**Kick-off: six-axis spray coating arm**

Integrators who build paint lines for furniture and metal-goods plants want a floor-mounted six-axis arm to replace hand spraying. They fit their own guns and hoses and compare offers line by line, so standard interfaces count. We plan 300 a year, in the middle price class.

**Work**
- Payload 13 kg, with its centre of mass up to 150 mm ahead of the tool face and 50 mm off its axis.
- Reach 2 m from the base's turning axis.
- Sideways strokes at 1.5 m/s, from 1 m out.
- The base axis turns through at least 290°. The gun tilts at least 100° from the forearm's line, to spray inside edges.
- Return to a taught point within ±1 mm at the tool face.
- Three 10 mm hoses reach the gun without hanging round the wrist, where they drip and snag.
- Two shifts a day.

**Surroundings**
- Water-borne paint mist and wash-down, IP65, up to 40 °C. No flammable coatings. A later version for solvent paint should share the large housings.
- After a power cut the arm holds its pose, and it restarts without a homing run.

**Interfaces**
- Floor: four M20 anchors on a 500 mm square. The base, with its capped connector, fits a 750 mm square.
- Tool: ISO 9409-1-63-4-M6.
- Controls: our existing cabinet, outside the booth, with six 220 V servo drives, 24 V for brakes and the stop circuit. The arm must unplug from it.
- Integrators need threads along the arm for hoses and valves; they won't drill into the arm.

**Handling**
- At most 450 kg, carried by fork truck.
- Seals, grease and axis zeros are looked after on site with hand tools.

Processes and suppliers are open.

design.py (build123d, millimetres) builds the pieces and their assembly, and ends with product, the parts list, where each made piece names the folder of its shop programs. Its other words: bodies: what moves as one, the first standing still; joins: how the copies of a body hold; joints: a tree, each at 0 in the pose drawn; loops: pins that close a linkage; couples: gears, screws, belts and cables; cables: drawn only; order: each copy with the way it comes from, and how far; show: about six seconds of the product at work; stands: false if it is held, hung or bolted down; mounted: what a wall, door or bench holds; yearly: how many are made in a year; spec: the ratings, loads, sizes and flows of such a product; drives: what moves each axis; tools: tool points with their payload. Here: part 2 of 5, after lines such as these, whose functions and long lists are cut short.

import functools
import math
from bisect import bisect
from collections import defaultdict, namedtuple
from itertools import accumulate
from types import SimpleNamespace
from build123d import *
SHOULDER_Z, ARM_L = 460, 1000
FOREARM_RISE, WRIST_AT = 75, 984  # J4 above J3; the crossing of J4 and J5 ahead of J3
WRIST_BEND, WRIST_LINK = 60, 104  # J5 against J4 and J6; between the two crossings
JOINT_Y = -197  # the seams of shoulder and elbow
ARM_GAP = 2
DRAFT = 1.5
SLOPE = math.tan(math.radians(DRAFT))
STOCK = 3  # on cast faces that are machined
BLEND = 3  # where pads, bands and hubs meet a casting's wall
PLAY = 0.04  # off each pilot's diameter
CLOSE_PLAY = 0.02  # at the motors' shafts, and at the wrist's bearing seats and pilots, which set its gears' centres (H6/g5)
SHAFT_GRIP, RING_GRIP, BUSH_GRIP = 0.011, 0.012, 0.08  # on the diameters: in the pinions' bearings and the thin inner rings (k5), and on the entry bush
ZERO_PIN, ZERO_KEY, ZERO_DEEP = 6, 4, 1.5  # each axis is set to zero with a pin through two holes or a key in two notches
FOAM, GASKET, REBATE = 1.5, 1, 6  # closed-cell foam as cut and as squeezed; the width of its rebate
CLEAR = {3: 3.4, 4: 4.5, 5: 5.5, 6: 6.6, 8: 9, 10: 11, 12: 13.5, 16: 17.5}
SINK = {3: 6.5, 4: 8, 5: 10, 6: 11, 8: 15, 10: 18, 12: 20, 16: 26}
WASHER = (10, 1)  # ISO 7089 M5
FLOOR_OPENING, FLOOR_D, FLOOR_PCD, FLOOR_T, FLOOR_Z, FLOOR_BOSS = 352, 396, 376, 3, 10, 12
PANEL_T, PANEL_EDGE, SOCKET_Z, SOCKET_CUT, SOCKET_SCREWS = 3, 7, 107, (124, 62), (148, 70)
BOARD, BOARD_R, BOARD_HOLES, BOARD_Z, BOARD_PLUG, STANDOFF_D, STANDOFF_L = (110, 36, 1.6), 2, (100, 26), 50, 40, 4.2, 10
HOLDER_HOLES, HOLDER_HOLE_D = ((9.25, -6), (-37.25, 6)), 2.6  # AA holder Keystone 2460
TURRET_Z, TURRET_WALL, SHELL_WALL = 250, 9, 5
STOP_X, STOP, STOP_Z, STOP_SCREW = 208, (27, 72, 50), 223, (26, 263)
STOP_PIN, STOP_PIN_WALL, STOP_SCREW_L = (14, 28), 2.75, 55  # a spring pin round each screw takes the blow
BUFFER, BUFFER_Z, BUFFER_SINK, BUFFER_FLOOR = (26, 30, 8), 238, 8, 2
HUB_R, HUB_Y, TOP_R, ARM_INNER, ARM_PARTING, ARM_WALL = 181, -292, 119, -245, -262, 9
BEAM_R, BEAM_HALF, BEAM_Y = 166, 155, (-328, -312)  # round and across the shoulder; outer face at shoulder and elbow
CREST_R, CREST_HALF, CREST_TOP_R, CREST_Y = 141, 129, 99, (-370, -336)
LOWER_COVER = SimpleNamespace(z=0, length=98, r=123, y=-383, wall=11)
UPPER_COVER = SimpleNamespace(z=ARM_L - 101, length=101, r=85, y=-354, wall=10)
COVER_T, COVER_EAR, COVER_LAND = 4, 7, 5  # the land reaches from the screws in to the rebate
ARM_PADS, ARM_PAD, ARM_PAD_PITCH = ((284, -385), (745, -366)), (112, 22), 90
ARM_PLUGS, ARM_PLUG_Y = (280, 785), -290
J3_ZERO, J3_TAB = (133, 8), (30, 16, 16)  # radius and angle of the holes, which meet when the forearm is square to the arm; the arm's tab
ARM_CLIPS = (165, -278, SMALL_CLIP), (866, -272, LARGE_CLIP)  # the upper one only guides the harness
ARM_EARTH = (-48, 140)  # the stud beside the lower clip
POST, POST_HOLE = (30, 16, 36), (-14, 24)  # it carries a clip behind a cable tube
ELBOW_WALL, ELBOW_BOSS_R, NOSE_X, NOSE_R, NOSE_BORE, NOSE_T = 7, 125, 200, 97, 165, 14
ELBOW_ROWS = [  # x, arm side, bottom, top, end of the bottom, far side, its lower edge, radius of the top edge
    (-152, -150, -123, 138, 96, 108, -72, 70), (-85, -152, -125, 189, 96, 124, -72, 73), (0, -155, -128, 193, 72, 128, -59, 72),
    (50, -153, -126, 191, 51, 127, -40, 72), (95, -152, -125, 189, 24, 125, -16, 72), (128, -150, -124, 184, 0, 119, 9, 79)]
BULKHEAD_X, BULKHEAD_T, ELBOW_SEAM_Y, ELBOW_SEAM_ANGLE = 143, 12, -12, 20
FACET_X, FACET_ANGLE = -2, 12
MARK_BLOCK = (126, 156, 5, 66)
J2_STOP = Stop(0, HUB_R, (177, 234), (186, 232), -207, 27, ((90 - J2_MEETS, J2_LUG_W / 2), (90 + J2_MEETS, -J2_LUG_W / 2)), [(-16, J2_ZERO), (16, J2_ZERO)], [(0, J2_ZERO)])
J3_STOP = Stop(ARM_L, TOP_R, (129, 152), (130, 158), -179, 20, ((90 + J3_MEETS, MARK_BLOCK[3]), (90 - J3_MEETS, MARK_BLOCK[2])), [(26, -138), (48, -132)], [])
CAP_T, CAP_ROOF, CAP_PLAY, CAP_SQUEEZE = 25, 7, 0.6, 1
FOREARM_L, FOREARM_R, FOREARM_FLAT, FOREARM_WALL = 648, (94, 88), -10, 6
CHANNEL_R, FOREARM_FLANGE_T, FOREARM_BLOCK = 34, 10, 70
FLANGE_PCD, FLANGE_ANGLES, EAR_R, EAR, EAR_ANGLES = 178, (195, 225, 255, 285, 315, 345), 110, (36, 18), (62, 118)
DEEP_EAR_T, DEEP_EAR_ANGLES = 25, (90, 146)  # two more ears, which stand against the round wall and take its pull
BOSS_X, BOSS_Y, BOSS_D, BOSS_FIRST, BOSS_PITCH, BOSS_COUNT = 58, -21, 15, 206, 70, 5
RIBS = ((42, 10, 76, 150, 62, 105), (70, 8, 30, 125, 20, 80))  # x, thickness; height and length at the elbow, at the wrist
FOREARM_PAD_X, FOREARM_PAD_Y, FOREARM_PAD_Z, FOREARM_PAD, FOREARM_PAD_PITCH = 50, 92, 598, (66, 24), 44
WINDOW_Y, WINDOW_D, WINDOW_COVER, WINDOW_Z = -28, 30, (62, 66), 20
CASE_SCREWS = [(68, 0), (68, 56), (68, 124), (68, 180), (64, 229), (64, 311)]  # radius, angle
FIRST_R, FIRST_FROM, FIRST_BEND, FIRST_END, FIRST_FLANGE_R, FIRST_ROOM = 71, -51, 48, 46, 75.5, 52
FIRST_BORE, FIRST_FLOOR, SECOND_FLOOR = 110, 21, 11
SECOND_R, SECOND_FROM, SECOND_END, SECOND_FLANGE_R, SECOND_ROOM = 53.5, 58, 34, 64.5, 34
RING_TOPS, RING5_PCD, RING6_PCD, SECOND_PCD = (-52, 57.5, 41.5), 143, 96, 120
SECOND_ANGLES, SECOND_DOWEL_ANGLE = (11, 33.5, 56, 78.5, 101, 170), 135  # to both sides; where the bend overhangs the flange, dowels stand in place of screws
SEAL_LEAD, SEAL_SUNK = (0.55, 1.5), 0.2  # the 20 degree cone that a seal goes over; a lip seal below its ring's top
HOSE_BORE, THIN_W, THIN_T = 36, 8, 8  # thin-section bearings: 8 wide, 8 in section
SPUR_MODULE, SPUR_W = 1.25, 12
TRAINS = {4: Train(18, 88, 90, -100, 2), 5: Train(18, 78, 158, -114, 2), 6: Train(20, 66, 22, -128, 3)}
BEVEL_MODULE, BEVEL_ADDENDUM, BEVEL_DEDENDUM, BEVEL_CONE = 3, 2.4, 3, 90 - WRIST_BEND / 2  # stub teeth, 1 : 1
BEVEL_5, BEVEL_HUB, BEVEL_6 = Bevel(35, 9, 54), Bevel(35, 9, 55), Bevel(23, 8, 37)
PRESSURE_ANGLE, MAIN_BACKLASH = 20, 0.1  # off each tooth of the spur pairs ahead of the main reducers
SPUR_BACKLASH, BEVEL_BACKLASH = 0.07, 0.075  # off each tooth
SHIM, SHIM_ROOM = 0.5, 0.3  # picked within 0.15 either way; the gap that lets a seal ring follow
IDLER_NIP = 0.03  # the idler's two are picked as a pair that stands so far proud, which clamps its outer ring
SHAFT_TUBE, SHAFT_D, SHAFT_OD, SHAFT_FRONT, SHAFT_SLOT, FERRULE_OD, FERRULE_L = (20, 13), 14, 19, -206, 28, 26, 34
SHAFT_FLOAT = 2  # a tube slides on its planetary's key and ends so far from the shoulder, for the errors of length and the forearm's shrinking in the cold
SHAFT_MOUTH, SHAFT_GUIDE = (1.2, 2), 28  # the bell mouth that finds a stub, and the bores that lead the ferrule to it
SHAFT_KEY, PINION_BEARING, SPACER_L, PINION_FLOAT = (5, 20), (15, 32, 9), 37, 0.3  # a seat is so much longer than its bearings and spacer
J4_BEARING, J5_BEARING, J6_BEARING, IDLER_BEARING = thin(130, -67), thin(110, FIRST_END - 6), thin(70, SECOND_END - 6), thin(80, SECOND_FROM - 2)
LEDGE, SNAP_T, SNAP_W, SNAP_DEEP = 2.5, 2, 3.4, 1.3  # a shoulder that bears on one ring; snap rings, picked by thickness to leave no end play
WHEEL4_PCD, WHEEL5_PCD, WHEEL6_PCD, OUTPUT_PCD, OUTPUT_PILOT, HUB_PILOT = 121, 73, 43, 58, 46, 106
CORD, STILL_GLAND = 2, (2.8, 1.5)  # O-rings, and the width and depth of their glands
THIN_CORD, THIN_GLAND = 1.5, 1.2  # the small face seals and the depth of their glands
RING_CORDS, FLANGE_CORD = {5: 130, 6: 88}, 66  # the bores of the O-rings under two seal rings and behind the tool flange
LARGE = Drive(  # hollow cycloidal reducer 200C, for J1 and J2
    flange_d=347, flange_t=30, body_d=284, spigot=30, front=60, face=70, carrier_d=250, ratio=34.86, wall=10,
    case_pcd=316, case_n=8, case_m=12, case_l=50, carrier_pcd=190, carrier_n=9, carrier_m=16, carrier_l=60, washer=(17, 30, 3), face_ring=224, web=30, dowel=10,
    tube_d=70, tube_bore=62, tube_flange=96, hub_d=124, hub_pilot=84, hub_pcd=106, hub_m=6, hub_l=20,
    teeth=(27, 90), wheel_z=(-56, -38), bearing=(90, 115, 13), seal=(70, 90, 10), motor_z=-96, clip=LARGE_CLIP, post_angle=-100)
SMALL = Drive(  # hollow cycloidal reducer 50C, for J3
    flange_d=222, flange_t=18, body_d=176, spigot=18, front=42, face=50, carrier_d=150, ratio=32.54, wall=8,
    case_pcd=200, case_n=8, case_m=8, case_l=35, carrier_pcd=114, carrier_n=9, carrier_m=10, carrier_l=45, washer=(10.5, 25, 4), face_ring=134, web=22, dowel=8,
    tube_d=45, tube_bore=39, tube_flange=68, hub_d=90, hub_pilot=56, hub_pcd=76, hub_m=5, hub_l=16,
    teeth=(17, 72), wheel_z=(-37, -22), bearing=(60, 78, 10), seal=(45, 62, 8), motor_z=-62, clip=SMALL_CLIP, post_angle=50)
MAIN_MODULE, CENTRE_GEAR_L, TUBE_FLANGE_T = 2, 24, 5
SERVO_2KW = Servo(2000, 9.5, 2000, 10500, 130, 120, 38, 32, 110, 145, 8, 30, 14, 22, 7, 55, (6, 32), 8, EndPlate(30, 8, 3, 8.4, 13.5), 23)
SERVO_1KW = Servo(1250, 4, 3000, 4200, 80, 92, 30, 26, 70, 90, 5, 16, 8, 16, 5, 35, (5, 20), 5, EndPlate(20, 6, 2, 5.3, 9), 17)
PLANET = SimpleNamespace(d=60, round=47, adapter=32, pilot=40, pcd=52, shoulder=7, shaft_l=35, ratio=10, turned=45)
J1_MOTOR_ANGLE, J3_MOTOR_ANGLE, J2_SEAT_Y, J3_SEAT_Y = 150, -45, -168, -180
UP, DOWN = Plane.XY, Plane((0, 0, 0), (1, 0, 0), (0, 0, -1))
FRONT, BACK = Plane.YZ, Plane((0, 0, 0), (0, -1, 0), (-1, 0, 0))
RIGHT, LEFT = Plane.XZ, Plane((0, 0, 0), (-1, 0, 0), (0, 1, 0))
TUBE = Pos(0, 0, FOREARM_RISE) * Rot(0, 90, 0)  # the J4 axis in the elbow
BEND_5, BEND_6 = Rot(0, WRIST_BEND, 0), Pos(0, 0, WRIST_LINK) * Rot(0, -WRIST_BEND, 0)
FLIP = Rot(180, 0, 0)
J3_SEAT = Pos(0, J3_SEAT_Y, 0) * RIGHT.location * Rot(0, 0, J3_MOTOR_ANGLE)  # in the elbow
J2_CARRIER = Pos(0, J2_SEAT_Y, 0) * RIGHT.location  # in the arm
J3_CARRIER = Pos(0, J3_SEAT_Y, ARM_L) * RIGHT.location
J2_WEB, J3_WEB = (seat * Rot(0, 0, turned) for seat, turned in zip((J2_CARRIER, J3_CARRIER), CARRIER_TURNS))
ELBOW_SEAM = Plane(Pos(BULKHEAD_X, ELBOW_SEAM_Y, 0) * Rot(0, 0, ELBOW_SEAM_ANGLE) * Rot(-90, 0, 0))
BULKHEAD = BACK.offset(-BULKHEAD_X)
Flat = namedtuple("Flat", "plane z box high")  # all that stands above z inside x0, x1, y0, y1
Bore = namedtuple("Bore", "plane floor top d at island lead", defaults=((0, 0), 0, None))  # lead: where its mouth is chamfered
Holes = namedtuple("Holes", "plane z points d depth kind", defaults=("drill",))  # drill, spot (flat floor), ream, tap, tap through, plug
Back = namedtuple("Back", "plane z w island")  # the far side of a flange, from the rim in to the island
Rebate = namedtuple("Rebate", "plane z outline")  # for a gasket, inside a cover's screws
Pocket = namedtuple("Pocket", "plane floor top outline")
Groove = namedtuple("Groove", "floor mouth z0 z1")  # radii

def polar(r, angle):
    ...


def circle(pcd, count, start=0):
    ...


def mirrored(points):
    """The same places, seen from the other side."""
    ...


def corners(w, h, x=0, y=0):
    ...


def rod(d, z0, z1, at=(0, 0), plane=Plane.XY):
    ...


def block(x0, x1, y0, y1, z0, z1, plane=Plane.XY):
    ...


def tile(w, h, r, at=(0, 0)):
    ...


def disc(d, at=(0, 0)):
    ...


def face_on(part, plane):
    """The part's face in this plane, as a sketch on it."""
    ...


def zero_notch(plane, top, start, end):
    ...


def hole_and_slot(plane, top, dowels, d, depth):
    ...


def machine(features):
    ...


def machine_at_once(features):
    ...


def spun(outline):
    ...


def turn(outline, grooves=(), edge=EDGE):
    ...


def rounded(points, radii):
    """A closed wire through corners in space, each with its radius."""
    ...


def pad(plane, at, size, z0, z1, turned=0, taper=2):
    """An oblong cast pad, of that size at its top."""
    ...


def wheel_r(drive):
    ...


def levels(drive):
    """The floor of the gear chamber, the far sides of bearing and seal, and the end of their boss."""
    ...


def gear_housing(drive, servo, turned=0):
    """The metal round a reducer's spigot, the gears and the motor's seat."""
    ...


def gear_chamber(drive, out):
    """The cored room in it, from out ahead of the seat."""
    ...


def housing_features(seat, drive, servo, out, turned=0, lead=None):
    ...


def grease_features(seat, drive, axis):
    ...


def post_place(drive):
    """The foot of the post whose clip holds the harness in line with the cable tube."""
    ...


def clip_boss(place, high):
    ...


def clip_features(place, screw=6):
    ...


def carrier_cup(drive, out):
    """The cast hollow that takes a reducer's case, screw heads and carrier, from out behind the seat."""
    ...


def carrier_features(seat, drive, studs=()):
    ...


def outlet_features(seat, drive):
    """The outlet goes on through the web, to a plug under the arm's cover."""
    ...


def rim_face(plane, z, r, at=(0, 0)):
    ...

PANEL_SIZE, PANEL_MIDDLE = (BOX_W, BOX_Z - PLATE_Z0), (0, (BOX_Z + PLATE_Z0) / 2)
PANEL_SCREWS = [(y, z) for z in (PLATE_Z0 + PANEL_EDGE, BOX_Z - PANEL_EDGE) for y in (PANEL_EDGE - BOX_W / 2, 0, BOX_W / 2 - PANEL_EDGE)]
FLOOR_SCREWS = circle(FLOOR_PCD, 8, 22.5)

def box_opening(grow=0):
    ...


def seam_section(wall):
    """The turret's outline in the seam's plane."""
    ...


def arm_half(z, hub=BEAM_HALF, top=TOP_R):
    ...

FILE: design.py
def club(hub_r, half, top_r, blend=150):
    """The arm's outline: the shoulder's circle, blended into sides that taper to the elbow's circle."""
    lean = math.asin((half - top_r) / ARM_L)
    with BuildSketch(mode=Mode.PRIVATE) as s:
        with BuildLine():
            x, z = math.cos(lean), math.sin(lean)
            Polyline((top_r * x, ARM_L + top_r * z), (half * x, half * z), (-half * x, half * z), (-top_r * x, ARM_L + top_r * z))
            ThreePointArc((-top_r * x, ARM_L + top_r * z), (0, ARM_L + top_r), (top_r * x, ARM_L + top_r * z))
        make_face()
        with Locations(Rot(0, 0, 90)):
            Circle(hub_r)
        fillet([v for v in s.vertices() if 20 < v.Y < hub_r and abs(v.X) > 1], blend)
    return s.sketch


def terrace(outline, face, radius, inner=None, inner_radius=0):
    """One step of the arm, drafted both ways from the parting; its outer face leans from the shoulder to the elbow."""
    top = Plane((0, face[0], 0), (1, 0, 0), (0, -ARM_L, face[1] - face[0]))
    with BuildPart(mode=Mode.PRIVATE) as p:
        extrude(RIGHT.offset(-ARM_PARTING) * outline, amount=130, dir=(0, -1, 0), taper=DRAFT)
        split(bisect_by=top, keep=Keep.BOTTOM)
        fillet(p.faces().filter_by(GeomType.PLANE).sort_by(Axis.Y)[0].edges(), radius)
        if inner:
            extrude(RIGHT.offset(-ARM_PARTING) * outline, amount=inner - ARM_PARTING, dir=(0, 1, 0), taper=DRAFT)
            fillet(p.faces().sort_by(Axis.Y)[-1].edges(), inner_radius)
    return p.part


def cover_screws(cover):
    ends = ((0, (180, 240, 300, 0)), (cover.length, (0, 60, 120, 180))) if cover is LOWER_COVER else ((0, (180, 270, 0)), (cover.length, (0, 90, 180)))
    return [(polar(cover.r, a)[0], cover.z + z + polar(cover.r, a)[1]) for z, angles in ends for a in angles]


def oval(cover, grow=0, ear=0):
    with BuildSketch(mode=Mode.PRIVATE) as s:
        with Locations((0, cover.z + cover.length / 2)):
            SlotCenterToCenter(cover.length, 2 * (cover.r + grow), rotation=90)
        if ear:
            with Locations(*cover_screws(cover)):
                Circle(ear)
    return s.sketch


def arm_plug_plane(z):
    lean = math.degrees(math.asin((BEAM_HALF - TOP_R) / ARM_L))
    return Plane(Pos(arm_half(z), ARM_PLUG_Y, z) * Rot(0, 90 - lean, 0))


def drum(side, radii):
    """A solid of revolution between the two ends of its side."""
    return Solid.revolve(Face(rounded([(r, 0, z) for r, z in ((0, side[0][1]), *side, (0, side[-1][1]))], (0, *radii, 0))), 360, Axis.Z)


def stop_sector(stop, radii, back=0, corner=3):
    """A sector of a ring round the stop's axis, cut off so far back from the two faces that meet it."""
    with BuildSketch(mode=Mode.PRIVATE) as s:
        Circle(radii[1])
        Circle(radii[0], mode=Mode.SUBTRACT)
        for (angle, flank), sense, side in zip(stop.flanks, (1, -1), (Align.MIN, Align.MAX)):
            with Locations(Rot(0, 0, angle) * Pos(0, flank + sense * back)):
                Rectangle(2 * radii[1], 2 * radii[1], align=(Align.MIN, side), mode=Mode.INTERSECT)
        fillet(s.vertices(), corner)
    return s.sketch


def stop_lug(stop):
    """Under the cap it stands on a wider foot, which joins it to the hub."""
    foot = stop.y + CAP_ROOF - CAP_T - 4
    with BuildPart(mode=Mode.PRIVATE) as p:
        for radii, back, top in ((stop.lug, stop.leg + CAP_PLAY, stop.y + 2), ((stop.hub - 9, stop.lug[1] + 5), stop.leg / 2, foot)):
            extrude(RIGHT.offset(-top) * Pos(0, stop.z) * stop_sector(stop, radii, back), amount=top - ARM_INNER + 2, dir=(0, -1, 0), taper=-DRAFT)
        fillet([e for e in p.edges(Select.NEW) if e.center().Y > ARM_INNER], BLEND)
    return p.part


def stop_features(stop):
    lug = stop_sector(stop, stop.cap, stop.leg - 2).bounding_box()
    return [Flat(LEFT, stop.y, (-lug.max.X, -lug.min.X, stop.z + lug.min.Y - 2, stop.z + lug.max.Y + 4), STOCK), Holes(LEFT, stop.y, [(-x, stop.z + z) for x, z in stop.screws], 6, 12, "tap"),
            *[Holes(LEFT, stop.y, [(-x, stop.z + z)], ZERO_PIN, 12, "ream") for x, z in stop.pins]]


ARM_EARTH_SEAT = RIGHT.location * Pos(*ARM_EARTH, -ARM_CLIPS[0][1])


@functools.cache
def arm_skin():
    with BuildPart(mode=Mode.PRIVATE) as p:
        add(terrace(club(BEAM_R, BEAM_HALF, TOP_R + 1), BEAM_Y, 13, ARM_INNER, 14))
        add(terrace(club(CREST_R + 2, CREST_HALF + 2, CREST_TOP_R + 2), CREST_Y, 13))
        ledge = p.faces().filter_by(GeomType.PLANE).filter_by(lambda f: f.inner_wires())[0]
        fillet(ledge.inner_wires()[0].edges(), 6)
        add(RIGHT.location * Rot(0, 0, 90) * drum([(HUB_R - 1, ARM_GAP - JOINT_Y - STOCK), (HUB_R + 0.6, -ARM_PARTING), (HUB_R - 0.2, -HUB_Y)], (0, 0, 14)))
        add(Pos(0, 0, ARM_L) * RIGHT.location * drum([(TOP_R - 1, ARM_GAP - JOINT_Y - STOCK), (TOP_R + 0.4, -ARM_PARTING)], (0, 0)))
        fillet(p.edges(Select.NEW), BLEND + 2)
        for cover in (LOWER_COVER, UPPER_COVER):
            extrude(RIGHT.offset(-cover.y + STOCK) * oval(cover, 2), amount=48, dir=(0, 1, 0), taper=-2)
            add([RIGHT.location * Pos(*at) * spun([(0, -cover.y - 60), (COVER_EAR + 2.5, -cover.y - 60), (COVER_EAR + 0.5, -cover.y + STOCK), (0, -cover.y + STOCK)]) for at in cover_screws(cover)])
        add([pad(RIGHT, (0, z), ARM_PAD, -y - 28, -y + 2, 0, 5) for z, y in ARM_PADS])
        fillet(p.edges(Select.NEW), BLEND)
        add([stop_lug(stop) for stop in (J2_STOP, J3_STOP)])
        with BuildSketch(RIGHT.offset(ARM_GAP - JOINT_Y + 1)):
            with Locations(Pos(0, ARM_L) * Rot(0, 0, J3_ZERO[1]) * Pos(J3_ZERO[0] - (J3_TAB[0] - J3_TAB[1]) / 2, 0)):
                RectangleRounded(*J3_TAB[:2], 4)
        extrude(amount=J3_TAB[2])
    return p.part


@functools.cache
def arm_room():
    w = ARM_WALL
    with BuildPart(mode=Mode.PRIVATE) as p:
        add(terrace(club(BEAM_R - w, BEAM_HALF - w, TOP_R + 1 - w), [y + w for y in BEAM_Y], 6, ARM_INNER - w, 6))
        add(RIGHT.location * drum([(HUB_R - w - 1, w + 1 - ARM_INNER), (HUB_R - w - 1, -HUB_Y - w)], (6, 6)))
        add(terrace(club(CREST_R + 2 - w, CREST_HALF + 2 - w, CREST_TOP_R + 2 - w), [y + w for y in CREST_Y], 6))
        for seat, drive in ((J2_CARRIER, LARGE), (J3_CARRIER, SMALL)):  # the webs that the carriers are bolted to
            r, top = drive.carrier_pcd / 2 + drive.washer[1] / 2 + 3, drive.face + drive.web + 2
            add(seat * spun([(0, drive.front), (drive.body_d / 2 + 14, drive.front), (drive.carrier_d / 2 + 4, drive.face + 16), (r, top), (0, top)]), mode=Mode.SUBTRACT)
        for cover in (LOWER_COVER, UPPER_COVER):
            extrude(RIGHT.offset(-cover.y + 40) * oval(cover, -cover.wall), amount=40 + ARM_PARTING - 40 - cover.y, dir=(0, 1, 0))
        add([pad(RIGHT, (-clip.reach / 2, z), (clip.reach + 22, 22), -ARM_INNER, -y + 2) for z, y, clip in ARM_CLIPS], mode=Mode.SUBTRACT)
        add(clip_boss(ARM_EARTH_SEAT, 30), mode=Mode.SUBTRACT)
    return p.part


def arm_cups():
    return [J2_CARRIER * spun(carrier_cup(LARGE, 20)), J3_CARRIER * spun(carrier_cup(SMALL, 30))]


ARM_FEATURES = [
    *[f for stop, web, drive in ((J2_STOP, J2_WEB, LARGE), (J3_STOP, J3_WEB, SMALL))
      for f in (rim_face(LEFT, JOINT_Y - ARM_GAP, stop.hub - 1, (0, stop.z)), *carrier_features(web, drive), *outlet_features(web, drive), *stop_features(stop))],
    *clip_features(ARM_EARTH_SEAT, 5),
    Holes(LEFT, JOINT_Y - ARM_GAP - 1, [(-polar(*J3_ZERO)[0], ARM_L + polar(*J3_ZERO)[1])], ZERO_PIN, J3_TAB[2] + 1, "ream"),
    *[f for c in (LOWER_COVER, UPPER_COVER) for f in (Flat(RIGHT, -c.y, (-c.r - 12, c.r + 12, c.z - c.r - 12, c.z + c.length + c.r + 12), STOCK + 1),
                                                        Rebate(RIGHT, -c.y, oval(c, -COVER_LAND).face()), Holes(RIGHT, -c.y, cover_screws(c), 6, 14, "tap"))],
    *[f for z, y in ARM_PADS for f in (Flat(RIGHT, -y, (-62, 62, z - 16, z + 16), STOCK), Holes(RIGHT, -y, [(-ARM_PAD_PITCH / 2, z), (ARM_PAD_PITCH / 2, z)], 8, 14, "tap"))],
    *[f for z, y, clip in ARM_CLIPS for f in (Flat(RIGHT, -y, (-clip.reach - 13, 13, z - 13, z + 13), STOCK), Holes(RIGHT, -y, [(-clip.reach, z)], 6, 12, "tap"))],
    *[f for z in ARM_PLUGS for f in (Holes(arm_plug_plane(z), 1, [(0, 0)], 20, 3, "spot"), Holes(arm_plug_plane(z), -2, [(0, 0)], 10, ARM_WALL + 1, "plug"))]]


def make_upper_arm():
    with BuildPart() as p:
        add(arm_skin())
        add(arm_room(), mode=Mode.SUBTRACT)
        add(arm_cups(), mode=Mode.SUBTRACT)
        machine_at_once(ARM_FEATURES)
    return p.part


# ---------------------------------------------------------------- elbow housing and motor hood
def shaft_at(axis):
    train = TRAINS[axis]
    return polar(SPUR_MODULE * (train.pinion + train.wheel) / 2, train.angle)


def pentagon(x, points, radii, wall):
    """A section of the elbow, or the one that lies a wall's thickness inside it."""
    points, moved = [Vector(x, y, z) for y, z in points], []
    for k, p in enumerate(points):
        a, b = (points[k - 1] - p).normalized(), (points[(k + 1) % 5] - p).normalized()
        moved.append(p + (a + b).normalized() * (wall / math.sin(math.radians(a.get_angle(b)) / 2)))
    return rounded(moved, [max(r - wall, 4) for r in radii])


@functools.cache
def elbow_body(wall=0):
    wires = []
    for k, (x, side, z0, z1, end, far, knee, r) in enumerate(ELBOW_ROWS):
        points = [(side, z0), (end, z0 + (end - side) * SLOPE), (far, knee), (far - 3, z1 - (far - side) * SLOPE), (side + 2, z1)]
        wires.append(pentagon(x + (wall if k == 0 else 0), points, (5, 12, 40, 52, r), wall))
    normals = (180, 270, 315, 360, 450, 540)
    points = [polar(NOSE_R / math.cos(math.radians(b - a) / 2), (a + b) / 2) for a, b in zip(normals, normals[1:])]
    wires.append(pentagon(NOSE_X - 6 - wall, [(y, z + FOREARM_RISE) for y, z in points], [NOSE_R - 1.5] * 5, wall))
    return Solid.make_loft(wires, ruled=True)


def facet(wall, hood):
    """What the slanted face under the elbow's rear takes off; on the hood its crease runs square to the seam."""
    seam = math.radians(ELBOW_SEAM_ANGLE)
    y = ELBOW_SEAM_Y + (FACET_X - BULKHEAD_X) * math.tan(seam)
    along = Vector(-1, -math.tan(seam), math.tan(math.radians(FACET_ANGLE)))
    crease = Vector(-0.44, 0.9, 0.03) if hood else Vector(0, 1, SLOPE)
    plane = Plane((FACET_X, y, ELBOW_ROWS[2][2] + 2), crease, along.cross(crease))
    return block(-400, 400, -400, 400, -wall, 100, plane)


def hood_side(gap=0.0):
    """What lies beyond the elbow's seam and behind the bulkhead."""
    return block(-600, 100, -300, 300, gap, 400, ELBOW_SEAM) & block(-400, BULKHEAD_X + (-gap), -400, 400, -300, 300)


HOOD_SCREWS = [(-85, 117), (-304, 68), (-304, -30), (-235, -173), (-15, -174)]  # in the seam's plane
HOOD_DOWEL, HOOD_DOWEL_DEEP = (5.3, 7, 9), 4  # hollow dowels round them locate the hood and set the squeeze of both its gaskets


def ears(plane, z0, z1, taper, angles=EAR_ANGLES + DEEP_EAR_ANGLES):
    """Where the forearm's round side covers the flange, its screws stand outside it."""
    return [pad(plane, polar(EAR_R - (EAR[0] - EAR[1]) / 2, angle), EAR, z0, z1, angle, taper) for angle in angles]


@functools.cache
def elbow_skin():
    x0, x1, z0, z1 = MARK_BLOCK
    with BuildPart(mode=Mode.PRIVATE) as p:
        add(elbow_body())
        add(facet(0, False), mode=Mode.SUBTRACT)
        add(TUBE * spun([(0, NOSE_X - NOSE_T - 2), (NOSE_R + 2, NOSE_X - NOSE_T - 2), (NOSE_R + 1.4, NOSE_X + STOCK), (0, NOSE_X + STOCK)]))
        add(ears(Plane(TUBE), BULKHEAD_X - 2 * STOCK, NOSE_X + STOCK, DRAFT))
        add(hood_side(STOCK), mode=Mode.SUBTRACT)
        add(RIGHT.location * spun([(0, 146), (ELBOW_BOSS_R - 3, 146), (ELBOW_BOSS_R, 180), (ELBOW_BOSS_R - 1, -JOINT_Y - 3), (ELBOW_BOSS_R - 4, -JOINT_Y), (ELBOW_BOSS_R - 5, STOCK - JOINT_Y), (0, STOCK - JOINT_Y)]))
        with BuildSketch(RIGHT.offset(-JOINT_Y + 2)):
            with Locations(((x0 + x1) / 2 - 4, (z0 + z1) / 2)):
                RectangleRounded(x1 - x0 + 8, z1 - z0, 3)
        extrude(amount=-76, taper=-2)
    return p.part


FLANGE_SCREWS = [polar(FLANGE_PCD / 2, a) for a in FLANGE_ANGLES] + [polar(EAR_R, a) for a in EAR_ANGLES]
DEEP_EAR_SCREWS = [polar(EAR_R, a) for a in DEEP_EAR_ANGLES]
FLANGE_DOWELS = [polar(FLANGE_PCD / 2, a) for a in (240, 300)]


@functools.cache
def elbow_room():
    with BuildPart(mode=Mode.PRIVATE) as p:
        add(elbow_body(ELBOW_WALL))
        add(facet(ELBOW_WALL, False), mode=Mode.SUBTRACT)
        add(rod(NOSE_BORE, BULKHEAD_X + BULKHEAD_T + 6, NOSE_X + 40, plane=Plane(TUBE)))
        add(block(BULKHEAD_X - STOCK, BULKHEAD_X + BULKHEAD_T, -48, 200, -200, 300), mode=Mode.SUBTRACT)
        add(J3_SEAT * gear_housing(SMALL, SERVO_1KW, -J3_MOTOR_ANGLE), mode=Mode.SUBTRACT)
        add([rod(18, -24, 10, at, ELBOW_SEAM) for at in HOOD_SCREWS], mode=Mode.SUBTRACT)
        add(clip_boss(J3_SEAT * post_place(SMALL), 24), mode=Mode.SUBTRACT)
    return p.part


def elbow_core():
    return J3_SEAT * gear_chamber(SMALL, 60)


def planet_screws():
    return [(shaft_at(axis)[0] + x, shaft_at(axis)[1] + y) for axis in TRAINS for x, y in circle(PLANET.pcd, 4, 45)]


def elbow_features():
    ahead, behind, x1 = Plane(TUBE), Plane(TUBE * FLIP), MARK_BLOCK[1]
    return [*housing_features(J3_SEAT, SMALL, SERVO_1KW, J3_SEAT_Y - JOINT_Y + 1, -J3_MOTOR_ANGLE, J3_SEAT_Y - JOINT_Y),
            Flat(RIGHT, -JOINT_Y, (-ELBOW_BOSS_R, x1 + 4, -ELBOW_BOSS_R, ELBOW_BOSS_R), STOCK + 1),  # the hub's rim and the block
            Holes(RIGHT, -JOINT_Y, [polar(*J3_ZERO)], ZERO_PIN, 10, "ream"),
            *grease_features(J3_SEAT, SMALL, 3), *clip_features(J3_SEAT * post_place(SMALL)),
            Flat(ELBOW_SEAM, 0, (-340, 0, -200, 140), 3 * STOCK + 1), Holes(ELBOW_SEAM, 0, HOOD_SCREWS, HOOD_DOWEL[1] + 0.05, HOOD_DOWEL_DEEP, "spot"), Holes(ELBOW_SEAM, -HOOD_DOWEL_DEEP, HOOD_SCREWS, 5, 11, "tap"),
            Flat(behind, -BULKHEAD_X, (-120, 200, -130, -ELBOW_SEAM_Y), STOCK + 1), *[Bore(behind, -BULKHEAD_X - BULKHEAD_T - 1, -BULKHEAD_X, PLANET.pilot, at, lead=-BULKHEAD_X) for at in mirrored(map(shaft_at, TRAINS))],
            Flat(ahead, NOSE_X, (-110, 110, -110, 125), STOCK + 1), Holes(ahead, NOSE_X, planet_screws(), SINK[5], NOSE_X - BULKHEAD_X - BULKHEAD_T + 2, "spot"),
            Holes(ahead, BULKHEAD_X + BULKHEAD_T - 2, planet_screws(), CLEAR[5], BULKHEAD_T), Holes(ahead, NOSE_X, FLANGE_SCREWS + DEEP_EAR_SCREWS, 6, 12, "tap"), Holes(ahead, NOSE_X, FLANGE_DOWELS, 6, 10, "ream")]

def make_elbow_housing():
    with BuildPart() as p:
        add(elbow_skin())
        add(elbow_room(), mode=Mode.SUBTRACT)
        add(elbow_core(), mode=Mode.SUBTRACT)
        machine_at_once(elbow_features())
    return p.part


HOOD_SEAT, HOOD_CHANNEL, HOOD_WAYS = 12, 16, (90, 180, 180, 270, 270)  # the screws' heads lie in channels that open these ways


def hood_channels(grow, z0):
    with BuildSketch(mode=Mode.PRIVATE) as s:
        for at, angle in zip(HOOD_SCREWS, HOOD_WAYS):
            with Locations(Pos(*at) * Rot(0, 0, angle) * Pos(20, 0)):
                SlotCenterToCenter(40, HOOD_CHANNEL + 2 * grow)
    return [Solid.extrude(ELBOW_SEAM.offset(z0) * face, ELBOW_SEAM.z_dir * 300) for face in s.faces()]


@functools.cache
def hood_skin():
    return ((elbow_body() - facet(0, True)) & hood_side(GASKET - STOCK)).cut(*hood_channels(0, HOOD_SEAT + 2))


@functools.cache
def hood_room():
    with BuildPart(mode=Mode.PRIVATE) as p:
        add(elbow_body(SHELL_WALL))
        add(facet(SHELL_WALL, True), mode=Mode.SUBTRACT)
        add(hood_channels(SHELL_WALL, -10), mode=Mode.SUBTRACT)
    return p.part


def hood_wall(gap):
    return (hood_skin() - hood_room()) & hood_side(gap)


HOOD_FACE = Plane(ELBOW_SEAM.location * FLIP)
HOOD_FEATURES = [Flat(HOOD_FACE, -GASKET, (-350, 20, -150, 210), STOCK + 1), Flat(FRONT, BULKHEAD_X - GASKET, (-40, 140, -140, 200), STOCK + 2),
                 Holes(ELBOW_SEAM, HOOD_SEAT + 3, HOOD_SCREWS, HOOD_CHANNEL - 1, 3, "spot"), Holes(HOOD_FACE, -GASKET, mirrored(HOOD_SCREWS), CLEAR[5], HOOD_SEAT),
                 Holes(HOOD_FACE, -GASKET, mirrored(HOOD_SCREWS), HOOD_DOWEL[1] + 0.1, HOOD_DOWEL_DEEP, "spot")]


def make_motor_hood():
    with BuildPart() as p:
        add(hood_skin())
        add(hood_room(), mode=Mode.SUBTRACT)
        machine(HOOD_FEATURES)
    return p.part


# ---------------------------------------------------------------- forearm
def forearm_r(z):
    return FOREARM_R[0] + (FOREARM_R[1] - FOREARM_R[0]) * z / FOREARM_L


def c_section(z, wall=0):
    """Half a ring, flat toward -y, with the hoses' channel on its axis."""
    r, inner, flat = forearm_r(z) - wall, CHANNEL_R + wall * 5 / 6, FOREARM_FLAT + wall
    with BuildSketch(UP.offset(z), mode=Mode.PRIVATE) as s:
        with BuildLine():
            ThreePointArc((r, 0), (0, r), (-r, 0))
            ThreePointArc((inner, 0), (0, inner), (-inner, 0))
            for side in (1, -1):
                Polyline((side * r, 0), (side * (r - 1), flat), (side * (inner + 0.5), flat), (side * inner, 0))
        make_face()
        fillet([v for v in s.vertices() if v.Y < -1], 3 if wall else 8)
    return s.sketch


def rib(x, thickness, high, long, z, sense):
    """A gusset on the flat, from the end at z."""
    foot = [(x - thickness / 2 - 2, -2, z), (x + thickness / 2 + 2, -2, z), (x + thickness / 2 - 0.5, FOREARM_FLAT - high, z), (x - thickness / 2 + 0.5, FOREARM_FLAT - high, z)]
    tip = [(x - 2.2, -8, z + sense * long), (x + 2.2, -8, z + sense * long), (x + 2, FOREARM_FLAT + 0.5, z + sense * long), (x - 2, FOREARM_FLAT + 0.5, z + sense * long)]
    waist = [(x + (a[0] - x) * 0.8, y, z + sense * long * 0.35) for a, y in zip(foot, (-4, -4, FOREARM_FLAT - high * 0.52, FOREARM_FLAT - high * 0.52))]
    return Solid.make_loft([rounded(s, (0, 0, r, r)) for s, r in ((foot, thickness / 2 - 1.5), (waist, thickness * 0.4 - 1.2), (tip, 0.7))])


FOREARM_BOSSES = [(x, BOSS_FIRST + k * BOSS_PITCH) for x in (-BOSS_X, BOSS_X) for k in range(BOSS_COUNT)]


@functools.cache
def forearm_skin():
    with BuildPart(mode=Mode.PRIVATE) as p:
        loft([c_section(2), c_section(FOREARM_L + STOCK)], ruled=True)
        add(ears(UP, FOREARM_FLANGE_T - BLEND, DEEP_EAR_T, 0, DEEP_EAR_ANGLES))
        fillet(p.edges(Select.NEW), BLEND)
        add([rod(2 * NOSE_R + 1, -STOCK, FOREARM_FLANGE_T), *ears(UP, -STOCK, FOREARM_FLANGE_T, 0)])
        for x, thickness, *sizes in RIBS:
            add([rib(side * x, thickness, *sizes[:2], FOREARM_FLANGE_T - 2, 1) for side in (1, -1)])
            add([rib(side * x, thickness + 2, *sizes[2:], FOREARM_L + STOCK, -1) for side in (1, -1)])
        add([RIGHT.location * Pos(*at) * spun([(0, 6), (BOSS_D / 2 + 2.5, 6), (BOSS_D / 2 + 2.5, 10.5), (BOSS_D / 2, 13), (BOSS_D / 2 - 0.5, -BOSS_Y + 2), (0, -BOSS_Y + 2)]) for at in FOREARM_BOSSES])
        add([pad(LEFT, (x, FOREARM_PAD_Z), FOREARM_PAD, 58, FOREARM_PAD_Y + 2, 90) for x in (-FOREARM_PAD_X, FOREARM_PAD_X)])
        fillet(p.edges(Select.NEW), BLEND)
        with BuildSketch(UP.offset(WINDOW_Z)):
            with Locations((0, WINDOW_Y)):
                RectangleRounded(WINDOW_COVER[0] + 2, WINDOW_COVER[1] + 2, 16)
        extrude(amount=2 - WINDOW_Z)
    return p.part


@functools.cache
def forearm_room():
    with BuildPart(mode=Mode.PRIVATE) as p:
        loft([c_section(FOREARM_FLANGE_T + 8, FOREARM_WALL), c_section(FOREARM_L - FOREARM_BLOCK, FOREARM_WALL)], ruled=True)
        add([rod(25, -40, FOREARM_L + 40, shaft_at(axis)) for axis in TRAINS])
    return p.part


def pinion_stack(axis):
    return TRAINS[axis].bearings * PINION_BEARING[2] + SPACER_L


def pinion_seat(axis):
    floor = FOREARM_L - pinion_stack(axis) - PINION_FLOAT
    return [Bore(UP, floor, FOREARM_L, PINION_BEARING[1] + CLOSE_PLAY, shaft_at(axis), lead=FOREARM_L), Bore(UP, FOREARM_L - FOREARM_BLOCK - 1, floor, SHAFT_GUIDE, shaft_at(axis))]


CASE_POINTS = [polar(*s) for s in CASE_SCREWS]
CASE_DOWELS = [polar(74, a) for a in (42, 140)]
WINDOW_SCREWS = [(0, WINDOW_Y + side * (WINDOW_COVER[1] / 2 - 8)) for side in (1, -1)]
DEEP_EAR_HOLES = Holes(DOWN, 0, mirrored(DEEP_EAR_SCREWS), CLEAR[6], DEEP_EAR_T + 1)
FOREARM_FEATURES = [
    Flat(DOWN, 0, (-105, 105, -125, 105), STOCK + 1), *[Bore(DOWN, -FOREARM_FLANGE_T - 9, 0, SHAFT_GUIDE, (x, -y)) for x, y in map(shaft_at, TRAINS)],
    Holes(DOWN, 0, mirrored(FLANGE_SCREWS), CLEAR[6], FOREARM_FLANGE_T + 1), DEEP_EAR_HOLES, *hole_and_slot(DOWN, 0, mirrored(FLANGE_DOWELS), 6, 7),
    Bore(DOWN, -WINDOW_Z - 1, 0, WINDOW_D, (0, -WINDOW_Y)), Holes(DOWN, 0, mirrored(WINDOW_SCREWS), 5, WINDOW_Z + 1, "tap through"),
    Flat(UP, FOREARM_L, (-100, 100, -100, 100), STOCK + 1), *[f for axis in TRAINS for f in pinion_seat(axis)],
    Holes(UP, FOREARM_L, CASE_POINTS, 6, 13, "tap"), Holes(UP, FOREARM_L, CASE_DOWELS, 6, 10, "ream"),
    Flat(RIGHT, -BOSS_Y, (-80, 80, BOSS_FIRST - 15, BOSS_FIRST + (BOSS_COUNT - 1) * BOSS_PITCH + 15), STOCK), Holes(RIGHT, -BOSS_Y, FOREARM_BOSSES, 6, 9, "tap"),
    *[Flat(LEFT, FOREARM_PAD_Y, (x - 13, x + 13, FOREARM_PAD_Z - 34, FOREARM_PAD_Z + 34), STOCK) for x in (-FOREARM_PAD_X, FOREARM_PAD_X)],
    Holes(LEFT, FOREARM_PAD_Y, corners(2 * FOREARM_PAD_X, FOREARM_PAD_PITCH, 0, FOREARM_PAD_Z), 6, 9, "tap")]


def make_forearm():
    with BuildPart() as p:
        add(forearm_skin())
        add(forearm_room(), mode=Mode.SUBTRACT)
        machine_at_once(FOREARM_FEATURES)
    return p.part


# ---------------------------------------------------------------- wrist housings
def knee(r, reach, sense=1):
    """A round bar that bends through the wrist's angle, from reach before the crossing to reach after it."""
    radius = reach / math.tan(math.radians(WRIST_BEND / 2))
    start = Face(Wire.make_circle(r, Plane((0, 0, -reach), (-sense, 0, 0), (0, 0, 1))))
    return Solid.revolve(start, WRIST_BEND, Axis((sense * radius, 0, -reach), (0, sense, 0)))


def grease_boss(y, side):
    return (RIGHT if side < 0 else LEFT).location * spun([(0, y - 16), (11, y - 16), (9, y + 2), (0, y + 2)])


def shimmed_seat(plane, top, bearing, cord):
    """A shim lies on its floor, and an O-ring round its mouth closes the gap under the seal ring."""
    gland = top + SHIM_ROOM - THIN_GLAND
    return [Bore(plane, gland, top, cord + 2 * THIN_CORD), Bore(plane, bearing.z0 - SHIM, top, 2 * bearing.nest, lead=gland)]


FIRST_BOSS, SECOND_BOSS = Pos(6, 0, -9), Pos(0, 0, WRIST_LINK) * Pos(-6, 0, -6)  # grease plugs
FIRST_LINER, SECOND_LINER = Rot(0, WRIST_BEND / 2, 0) * Pos(3.5, 0, 0), Pos(0, 0, WRIST_LINK) * Rot(0, -WRIST_BEND / 2, 0) * Pos(-3.5, 0, 0)
FIRST_BOSS_Y, SECOND_BOSS_Y = FIRST_R + 2, SECOND_R + 1.5


@functools.cache
def first_skin():
    with BuildPart(mode=Mode.PRIVATE) as p:
        add(knee(FIRST_R, FIRST_BEND))
        add(rod(2 * FIRST_R, FIRST_FROM - STOCK, -FIRST_BEND))
        add(BEND_5 * spun([(0, FIRST_END - 16), (FIRST_R - 6, FIRST_END - 16), (FIRST_FLANGE_R, FIRST_END - 10), (FIRST_FLANGE_R, FIRST_END + STOCK), (0, FIRST_END + STOCK)]))
        add([FIRST_BOSS * grease_boss(FIRST_BOSS_Y, -1), FIRST_LINER * grease_boss(FIRST_BOSS_Y, 1)])
        fillet(p.edges(Select.NEW), BLEND)
    return p.part


@functools.cache
def first_room():
    return knee(FIRST_ROOM, 36).fuse(rod(2 * FIRST_ROOM, FIRST_FROM - 45, -36), BEND_5 * rod(2 * FIRST_ROOM, 36, 95))


WHEEL4_SCREWS, WHEEL4_DOWEL = circle(WHEEL4_PCD, 10, 18), [(WHEEL4_PCD / 2, 0)]
RING5_SCREWS = circle(RING5_PCD, 8, 22.5)
FIRST_FEATURES = [
    Flat(DOWN, -FIRST_FROM, (-80, 80, -80, 80), STOCK + 1), Bore(DOWN, FIRST_FLOOR, -FIRST_FROM, FIRST_BORE, lead=-FIRST_FROM),
    Holes(DOWN, -FIRST_FROM, WHEEL4_SCREWS, 4, 11.5, "tap"), Holes(DOWN, -FIRST_FROM, WHEEL4_DOWEL, 4, 8, "ream"), zero_notch(LEFT, FIRST_R, FIRST_FROM - 2, FIRST_FROM + 6),
    Flat(Plane(BEND_5), FIRST_END, (-80, 80, -80, 80), STOCK + 1), *shimmed_seat(Plane(BEND_5), FIRST_END, J5_BEARING, RING_CORDS[5]),
    Bore(Plane(BEND_5), J5_BEARING.z0 - 4, J5_BEARING.z0 - SHIM, 2 * (J5_BEARING.out - LEDGE)), Bore(Plane(BEND_5), FIRST_FLOOR, J5_BEARING.z0 - 4, 2 * BEVEL_HUB.r + 3), Holes(Plane(BEND_5), FIRST_END, RING5_SCREWS, 3, 7.5, "tap"),
    *[f for place, side, d, kind in ((FIRST_BOSS, RIGHT, 8, "plug"), (FIRST_LINER, LEFT, 5, "tap through"))
      for f in (Holes(Plane(place * side.location), FIRST_BOSS_Y + 2, [(0, 0)], 20, 2, "spot"), Holes(Plane(place * side.location), FIRST_BOSS_Y, [(0, 0)], d, 23, kind))]]


def make_first_housing():
    with BuildPart() as p:
        add(first_skin())
        add(first_room(), mode=Mode.SUBTRACT)
        machine(FIRST_FEATURES)
    return p.part


@functools.cache
def second_skin():
    top = SECOND_FROM + 5
    with BuildPart(mode=Mode.PRIVATE) as p:
        add(Pos(0, 0, WRIST_LINK) * knee(SECOND_R, SECOND_END - 1, -1))
        add(spun([(0, SECOND_FROM - 2 - STOCK), (SECOND_FLANGE_R + 2, SECOND_FROM - 2 - STOCK), (SECOND_FLANGE_R + 2, top + 1.6), (SECOND_R + 1.5, top + 2), (SECOND_R, WRIST_LINK - SECOND_END + 1), (0, WRIST_LINK - SECOND_END + 1)]))
        add(BEND_6 * rod(2 * SECOND_R, SECOND_END - 1, SECOND_END + STOCK))
        add([SECOND_BOSS * grease_boss(SECOND_BOSS_Y, -1), SECOND_LINER * grease_boss(SECOND_BOSS_Y, 1)])
        fillet(p.edges(Select.NEW), BLEND)
    return p.part


@functools.cache
def second_room():
    return (Pos(0, 0, WRIST_LINK) * knee(SECOND_ROOM, 22, -1)).fuse(rod(2 * SECOND_ROOM, 15, WRIST_LINK - 22), BEND_6 * rod(2 * SECOND_ROOM, 22, 80))


SECOND_POINTS, RING6_SCREWS = [polar(SECOND_PCD / 2, side * angle) for side in (1, -1) for angle in SECOND_ANGLES], circle(RING6_PCD, 6, 0)
SECOND_DOWELS = [polar(SECOND_PCD / 2, side * SECOND_DOWEL_ANGLE) for side in (1, -1)]
IDLER_SEAT, IDLER_FLOOR = IDLER_BEARING.z0, IDLER_BEARING.z1 + SHIM - IDLER_NIP
SECOND_FEATURES = [
    Flat(DOWN, -IDLER_SEAT, (-75, 75, -75, 75), STOCK + 1), Bore(DOWN, -SECOND_FROM, -IDLER_SEAT, 2 * SECOND_FLANGE_R + 6, island=HUB_PILOT - CLOSE_PLAY), Bore(DOWN, -SECOND_FROM - 7.5, -SECOND_FROM, 2 * SECOND_FLANGE_R + 6, island=2 * SECOND_FLANGE_R),
    Bore(DOWN, -IDLER_FLOOR, -IDLER_SEAT, 2 * IDLER_BEARING.nest, lead=-IDLER_SEAT), Bore(DOWN, -IDLER_BEARING.z1 - 5, -IDLER_FLOOR, 2 * (IDLER_BEARING.out - LEDGE)),
    Bore(DOWN, SECOND_FLOOR - WRIST_LINK, -IDLER_BEARING.z1 - 5, 2 * BEVEL_6.r + 4),
    Holes(DOWN, -SECOND_FROM, SECOND_POINTS, CLEAR[4], 5), Holes(DOWN, -SECOND_FROM, SECOND_DOWELS, 4, 7, "ream"), Back(DOWN, -SECOND_FROM - 5, 5, SECOND_PCD - SINK[4] - 1),
    zero_notch(LEFT, SECOND_FLANGE_R, SECOND_FROM - 2, SECOND_FROM + 5),
    Flat(Plane(BEND_6), SECOND_END, (-58, 58, -58, 58), STOCK + 1), *shimmed_seat(Plane(BEND_6), SECOND_END, J6_BEARING, RING_CORDS[6]), Bore(Plane(BEND_6), SECOND_FLOOR, J6_BEARING.z0 - SHIM, 2 * (J6_BEARING.out - LEDGE)),
    Holes(Plane(BEND_6), SECOND_END, RING6_SCREWS, 3, 9.5, "tap"),
    *[f for place, side, d, kind in ((SECOND_BOSS, RIGHT, 8, "plug"), (SECOND_LINER, LEFT, 5, "tap through"))
      for f in (Holes(Plane(place * side.location), SECOND_BOSS_Y + 2, [(0, 0)], 20, 2, "spot"), Holes(Plane(place * side.location), SECOND_BOSS_Y, [(0, 0)], d, 26, kind))]]


def make_second_housing():
    with BuildPart() as p:
        add(second_skin())
        add(second_room(), mode=Mode.SUBTRACT)
        machine(SECOND_FEATURES)
    return p.part


# ---------------------------------------------------------------- plates and stops
def plate(outline, thickness, holes=(), d=0, opening=None):
    with BuildPart() as p:
        with BuildSketch():
            add(outline)
            if opening:
                add(opening, mode=Mode.SUBTRACT)
            if holes:
                with Locations(*holes):
                    Circle(d / 2, mode=Mode.SUBTRACT)
        extrude(amount=thickness)
    return p.part


def gasket(outline, opening, washers=()):
    """It is squeezed to the depth of its rebate, or as far as the washers or dowels in its holes allow."""
    return plate(outline, FOAM, washers, WASHER[0], opening)


def make_shoulder_cover():
    return plate(oval(LOWER_COVER, 1, COVER_EAR), COVER_T, cover_screws(LOWER_COVER), CLEAR[6])


def make_elbow_cover():
    return plate(oval(UPPER_COVER, 1, COVER_EAR), COVER_T, cover_screws(UPPER_COVER), CLEAR[6])


def make_shoulder_gasket():
    return gasket(oval(LOWER_COVER, -COVER_LAND - 0.3), oval(LOWER_COVER, -LOWER_COVER.wall))


def make_elbow_gasket():
    return gasket(oval(UPPER_COVER, -COVER_LAND - 0.3), oval(UPPER_COVER, -UPPER_COVER.wall))


def make_floor_plate():
    return plate(disc(FLOOR_D), FLOOR_T, FLOOR_SCREWS, CLEAR[5])


def make_floor_gasket():
    return gasket(disc(FLOOR_OPENING + 2 * (REBATE - 0.3)), disc(FLOOR_OPENING))


SOCKET_POINTS, STANDOFF_POINTS = corners(*SOCKET_SCREWS, 0, SOCKET_Z), corners(*BOARD_HOLES, 0, BOARD_Z)
PANEL_FEATURES = [Holes(UP, PANEL_T, STANDOFF_POINTS, STANDOFF_D, PANEL_T, "ream")]


def connector_blank():
    with BuildPart() as p:
        add(plate(tile(*PANEL_SIZE, 5, PANEL_MIDDLE), PANEL_T, PANEL_SCREWS, CLEAR[5], tile(*SOCKET_CUT, 4, (0, SOCKET_Z))))
        machine([Holes(UP, PANEL_T, SOCKET_POINTS, CLEAR[4], PANEL_T)])
    return p.part


def make_connector_plate():
    with BuildPart() as p:
        add(connector_blank())
        machine(PANEL_FEATURES)
    return p.part


def make_connector_gasket():
    return gasket(box_opening(REBATE - 0.3), box_opening())


def make_shell_gasket():
    return gasket(seam_section(0.8), seam_section(REBATE))


def make_hood_gasket():
    return gasket(face_on(hood_wall(GASKET), ELBOW_SEAM.offset(GASKET)), None, HOOD_SCREWS)


def make_hood_front_gasket():
    return gasket(face_on(hood_wall(0), BULKHEAD), None)


def make_window_cover():
    return plate(tile(*WINDOW_COVER, 15, (0, WINDOW_Y)), COVER_T, WINDOW_SCREWS, CLEAR[5])


def make_window_gasket():
    return gasket(tile(*WINDOW_COVER, 15, (0, WINDOW_Y)), disc(WINDOW_D, (0, WINDOW_Y)), WINDOW_SCREWS)


POST_FEATURES = [Holes(UP, POST[2], [(0, 0)], CLEAR[6], POST[2]), Holes(RIGHT, POST[1] / 2, [POST_HOLE], 6, POST[1], "tap through")]


def make_clip_post():
    with BuildPart() as p:
        with BuildSketch():
            with Locations((POST_HOLE[0] / 2, 0)):
                Rectangle(*POST[:2])
        extrude(amount=POST[2])
        machine(POST_FEATURES)
    return p.part


def make_battery_board():
    with BuildPart() as p:
        add(plate(tile(*BOARD[:2], BOARD_R), BOARD[2], corners(*BOARD_HOLES), 3.2))
        with Locations(*HOLDER_HOLES):
            Hole(HOLDER_HOLE_D / 2)
    return p.part


STOP_STEM, STOP_NOTCH = STOP[1] / 2 - BUFFER[2], BUFFER[1] + 0.5
STOP_POINTS = [(STOP_SCREW[1] - STOP_Z, side * STOP_SCREW[0]) for side in (1, -1)]
STOP_FEATURES = [Holes(UP, STOP[0], STOP_POINTS, CLEAR[8], STOP[0]), Holes(DOWN, 0, STOP_POINTS, STOP_PIN[0], STOP_PIN[1] / 2 + 1, "spot"),
                 *[f for side, sense in ((RIGHT, 1), (LEFT, -1)) for f in (Flat(side, STOP_STEM, (-STOP_NOTCH, STOP_NOTCH, -5, STOP[0] + 5), BUFFER[2] + 1),
                                                                           Holes(side, STOP_STEM, [(sense * (BUFFER_Z - STOP_Z), STOP[0] / 2)], 4, 10, "tap"))]]
BUFFER_FEATURES = [Holes(UP, BUFFER[2], [(0, 0)], BUFFER_SINK, BUFFER[2] - BUFFER_FLOOR, "spot"), Holes(UP, BUFFER_FLOOR, [(0, 0)], CLEAR[4], BUFFER_FLOOR)]


def make_stop_block():
    with BuildPart() as p:
        Box(STOP[2], STOP[1], STOP[0], align=(Align.MIN, Align.CENTER, Align.MIN))
        machine(STOP_FEATURES)
    return p.part


def buffer_blank():
    return plate(tile(BUFFER[1], BUFFER[0], 2), BUFFER[2])


def make_stop_buffer():
    """Its screw lies so deep that the rubber gives by half before the base's lug meets it."""
    with BuildPart() as p:
        add(buffer_blank())
        machine(BUFFER_FEATURES)
    return p.part


def cap_features(stop):
    """The channel that takes the arm's lug, and the holes in its roof."""
    channel = stop_sector(stop, (stop.cap[0] - 12, stop.cap[1] + 12), stop.leg, 6).face()
    return [Pocket(UP, CAP_ROOF, CAP_T, channel), Holes(UP, CAP_ROOF, stop.screws, CLEAR[6], CAP_ROOF), *[Holes(UP, CAP_ROOF, [pin], ZERO_PIN + 2, CAP_ROOF) for pin in stop.pins]]


def stop_cap(stop):
    with BuildPart() as p:
        extrude(stop_sector(stop, stop.cap), amount=CAP_T)
        machine(cap_features(stop))
    return p.part


def make_shoulder_buffer():
    return stop_cap(J2_STOP)


def make_elbow_buffer():
    return stop_cap(J3_STOP)


# ---------------------------------------------------------------- teeth
def gap_side(module, teeth, r, backlash):
    """A point at radius r on the involute flank of the gap that lies on +x."""
    pitch, pressure = module * teeth / 2, math.radians(PRESSURE_ANGLE)
    roll = math.acos(min(pitch * math.cos(pressure) / r, 1))
    angle = (math.pi * module / 4 + backlash / 2) / pitch - math.tan(pressure) + pressure + math.tan(roll) - roll
    return r * math.cos(angle), r * math.sin(angle)


def tip_r(module, teeth):
    return module * (teeth + 2) / 2


def spur_teeth(module, teeth, z0, z1, backlash):
    root, tip = tip_r(module, teeth) - 2.25 * module, tip_r(module, teeth) + 0.1 * module
    start = max(root, module * teeth / 2 * math.cos(math.radians(PRESSURE_ANGLE)))
    flank = [gap_side(module, teeth, start + (tip - start) * k / 4, backlash) for k in range(5)]
    foot = [gap_side(module, teeth, root, backlash)] if start > root + 0.05 else []
    with BuildSketch(UP.offset(z0), mode=Mode.PRIVATE) as gap:
        with BuildLine():
            Spline(*flank)
            Spline(*mirrored(flank))
            Polyline(flank[0], *foot, *mirrored(foot), *mirrored(flank[:1]))
            Polyline(flank[-1], (tip + module, 0), *mirrored(flank[-1:]))
        make_face()
    cutter = Solid.extrude(gap.sketch.face(), (0, 0, z1 - z0))
    add([Rot(0, 0, 360 * k / teeth) * cutter for k in range(teeth)], mode=Mode.SUBTRACT)


def meshed(pinion, wheel, angle=0):
    """How a pinion that stands at this angle from its wheel is turned."""
    return Rot(0, 0, angle + 180 + (angle * wheel + 180) / pinion)


def on_cone(bevel, high=0.0, across=0.0, part=1.0):
    """A point of the heel's section, high above the pitch cone, or the one that part of the way from the apex."""
    cone, r = math.radians(BEVEL_CONE), BEVEL_MODULE * bevel.teeth / 2
    return Vector(r + high * math.cos(cone), across, r / math.tan(cone) - high * math.sin(cone)) * part


def bevel_toe(bevel):
    return 1 - bevel.width / on_cone(bevel).length


def bevel_flank(bevel, high):
    """On the back cone's equivalent spur gear."""
    teeth = bevel.teeth / math.cos(math.radians(BEVEL_CONE))
    x, y = gap_side(BEVEL_MODULE, teeth, BEVEL_MODULE * teeth / 2 + high, BEVEL_BACKLASH)
    return x - BEVEL_MODULE * teeth / 2, y


def bevel_rim(bevel, apex=0, sense=1):
    """The blank under the teeth: the foot of the inner cone, and the tips at toe and heel."""
    tip = on_cone(bevel, BEVEL_ADDENDUM)
    points = (on_cone(bevel, -BEVEL_DEDENDUM - 2, part=bevel_toe(bevel)), tip * bevel_toe(bevel), tip * (bevel.r / tip.X))
    return [(round(p.X, 1), apex + sense * round(p.Z, 1)) for p in points]


def bevel_teeth(bevel, place):
    """Straight teeth about z, whose cones meet at the place's origin."""
    flank = [bevel_flank(bevel, high) for high in (-BEVEL_DEDENDUM, 0, BEVEL_ADDENDUM + 0.5)]
    ends = []
    for part in (bevel_toe(bevel) - 0.03, 1.2):
        left, right = ([on_cone(bevel, high, side * across, part) for high, across in flank] for side in (1, -1))
        ends.append(Wire([Edge.make_three_point_arc(*left), Edge.make_line(left[2], right[2]), Edge.make_three_point_arc(*right[::-1]), Edge.make_line(right[0], left[0])]))
    cutter = Solid.make_loft(ends, ruled=True)
    add([place * Rot(0, 0, 360 * k / bevel.teeth) * cutter for k in range(bevel.teeth)], mode=Mode.SUBTRACT)


def gland(r, z, size):
    """The groove of a ring that seals in a bore of radius r."""
    return Groove(r - size[1], r + 1, z - size[0] / 2, z + size[0] / 2)


def hose_mouth(z, sense):
    """The lead-in of a gear's bore, from inside to its mouth at z; sense is 1 where it opens toward +z."""
    return [(HOSE_BORE / 2, z - sense * SEAL_LEAD[1]), (HOSE_BORE / 2 + SEAL_LEAD[0], z)]


def track_end(d, z):
    """The front end of a seal's track."""
    return [(d / 2, z - SEAL_LEAD[1]), (d / 2 - SEAL_LEAD[0], z)]


def sunk_holes(plane, top, seat, bottom, points, d):
    return [Holes(plane, top, points, SINK[d], top - seat, "spot"), Holes(plane, seat, points, CLEAR[d], seat - bottom)]


# ---------------------------------------------------------------- gears and tubes of J1 to J3
def wheel_outline(drive):
    (z0, z1), bore, seat, end = drive.wheel_z, drive.tube_d / 2 + 3, (drive.bearing[0] + RING_GRIP) / 2, levels(drive)[1]
    return [(bore, end), (seat, end), (seat, z0 - 2), (seat + 2, z0 - 2), (seat + 2, z0), (wheel_r(drive), z0), (wheel_r(drive), z1), (drive.hub_pilot / 2, z1), (drive.hub_pilot / 2, z1 - 4), (bore, z1 - 4)]


def wheel_seat(drive):
    return drive.wheel_z[0] + drive.hub_m + 1


def wheel_holes(drive):
    return sunk_holes(DOWN, -drive.wheel_z[0], -wheel_seat(drive), -drive.wheel_z[1], circle(drive.hub_pcd, 6), drive.hub_m)


def main_wheel(drive):
    with BuildPart() as p:
        turn(wheel_outline(drive))
        machine(wheel_holes(drive))
        spur_teeth(MAIN_MODULE, drive.teeth[1], drive.wheel_z[0] - 1, drive.wheel_z[1] + 1, MAIN_BACKLASH)
    return p.part


def make_large_wheel():
    return main_wheel(LARGE)


def make_small_wheel():
    return main_wheel(SMALL)


def pinion_face(drive):
    """From the motor's flange."""
    return drive.wheel_z[0] - 1 - drive.motor_z, drive.wheel_z[1] + 1 - drive.motor_z


def pinion_end(servo):
    """It stands proud of the shaft's end, so that the end plate bears on the pinion alone."""
    return servo.shaft_l + 0.5


def pinion_outline(drive, servo):
    (z0, z1), tip, hub = pinion_face(drive), tip_r(MAIN_MODULE, drive.teeth[0]), servo.shaft / 2 + servo.key[0] + 1
    recess, floor = servo.plate.d / 2 + 0.5, pinion_end(servo)
    return [(servo.shaft / 2, servo.shoulder), (hub, servo.shoulder), (hub, z0), (tip, z0), (tip, z1), (recess, z1), (recess, floor), (servo.shaft / 2, floor)]


def keyway_top(servo):  # DIN 6885
    return servo.shaft / 2 + servo.key[0] / 2 - 0.2


def main_pinion(drive, servo):
    with BuildPart() as p:
        turn(pinion_outline(drive, servo))
        add(block(0, keyway_top(servo), -servo.key[0] / 2, servo.key[0] / 2, 0, servo.shaft_l + 1), mode=Mode.SUBTRACT)
        spur_teeth(MAIN_MODULE, drive.teeth[0], pinion_face(drive)[0] - 1, pinion_face(drive)[1] + 1, MAIN_BACKLASH)
    return p.part


def make_large_pinion():
    return main_pinion(LARGE, SERVO_2KW)


def make_small_pinion():
    return main_pinion(SMALL, SERVO_1KW)


def end_plate_outline(servo):
    return sleeve(0, servo.plate.d, servo.plate.t)


def end_plate_holes(servo):
    _, t, web, hole, sink = servo.plate
    return [Holes(UP, t, [(0, 0)], sink, t - web, "spot"), Holes(UP, web, [(0, 0)], hole, web)]


def end_plate(servo):
    """Hardened, and stiff enough for its screw's 28 kN (M8) or 10.5 kN (M5): friction on the shoulder alone then holds 42 or 12 N m, more than the motor's peak."""
    with BuildPart() as p:
        turn(end_plate_outline(servo))
        machine(end_plate_holes(servo))
    return p.part


def make_large_pinion_washer():
    return end_plate(SERVO_2KW)


def make_small_pinion_washer():
    return end_plate(SERVO_1KW)


def tube_ends(drive):
    return levels(drive)[3] - 4, drive.face + TUBE_FLANGE_T

def tube_outline(drive):
    bore, r, (end, top) = drive.tube_bore / 2, (drive.tube_d - PLAY) / 2, tube_ends(drive)
    return [(bore, end + 2), (bore + 0.8, end), (r - 1, end), (r, end + 3), (r, drive.face), (drive.tube_flange / 2, drive.face), (drive.tube_flange / 2, top), (bore + 1.5, top), (bore, top - 2.5)]


def tube_gland(drive):
    return gland(drive.tube_d / 2, drive.face - 10, STILL_GLAND)


def tube_screws(drive):
    return circle(drive.tube_flange - 12, 4, 45)


def tube_holes(drive):
    return [Holes(UP, drive.face + TUBE_FLANGE_T, tube_screws(drive), CLEAR[4], TUBE_FLANGE_T)]


def cable_tube(drive):
    with BuildPart() as p:
        turn(tube_outline(drive), [tube_gland(drive)])
        machine(tube_holes(drive))
    return p.part


def make_large_cable_tube():
    return cable_tube(LARGE)


def make_small_cable_tube():
    return cable_tube(SMALL)


# ---------------------------------------------------------------- shafts in the forearm
SHAFT_Z = BULKHEAD_X + PLANET.shoulder + SHAFT_FLOAT - WRIST_AT, SHAFT_FRONT
SHAFT_L = SHAFT_Z[1] - SHAFT_Z[0]
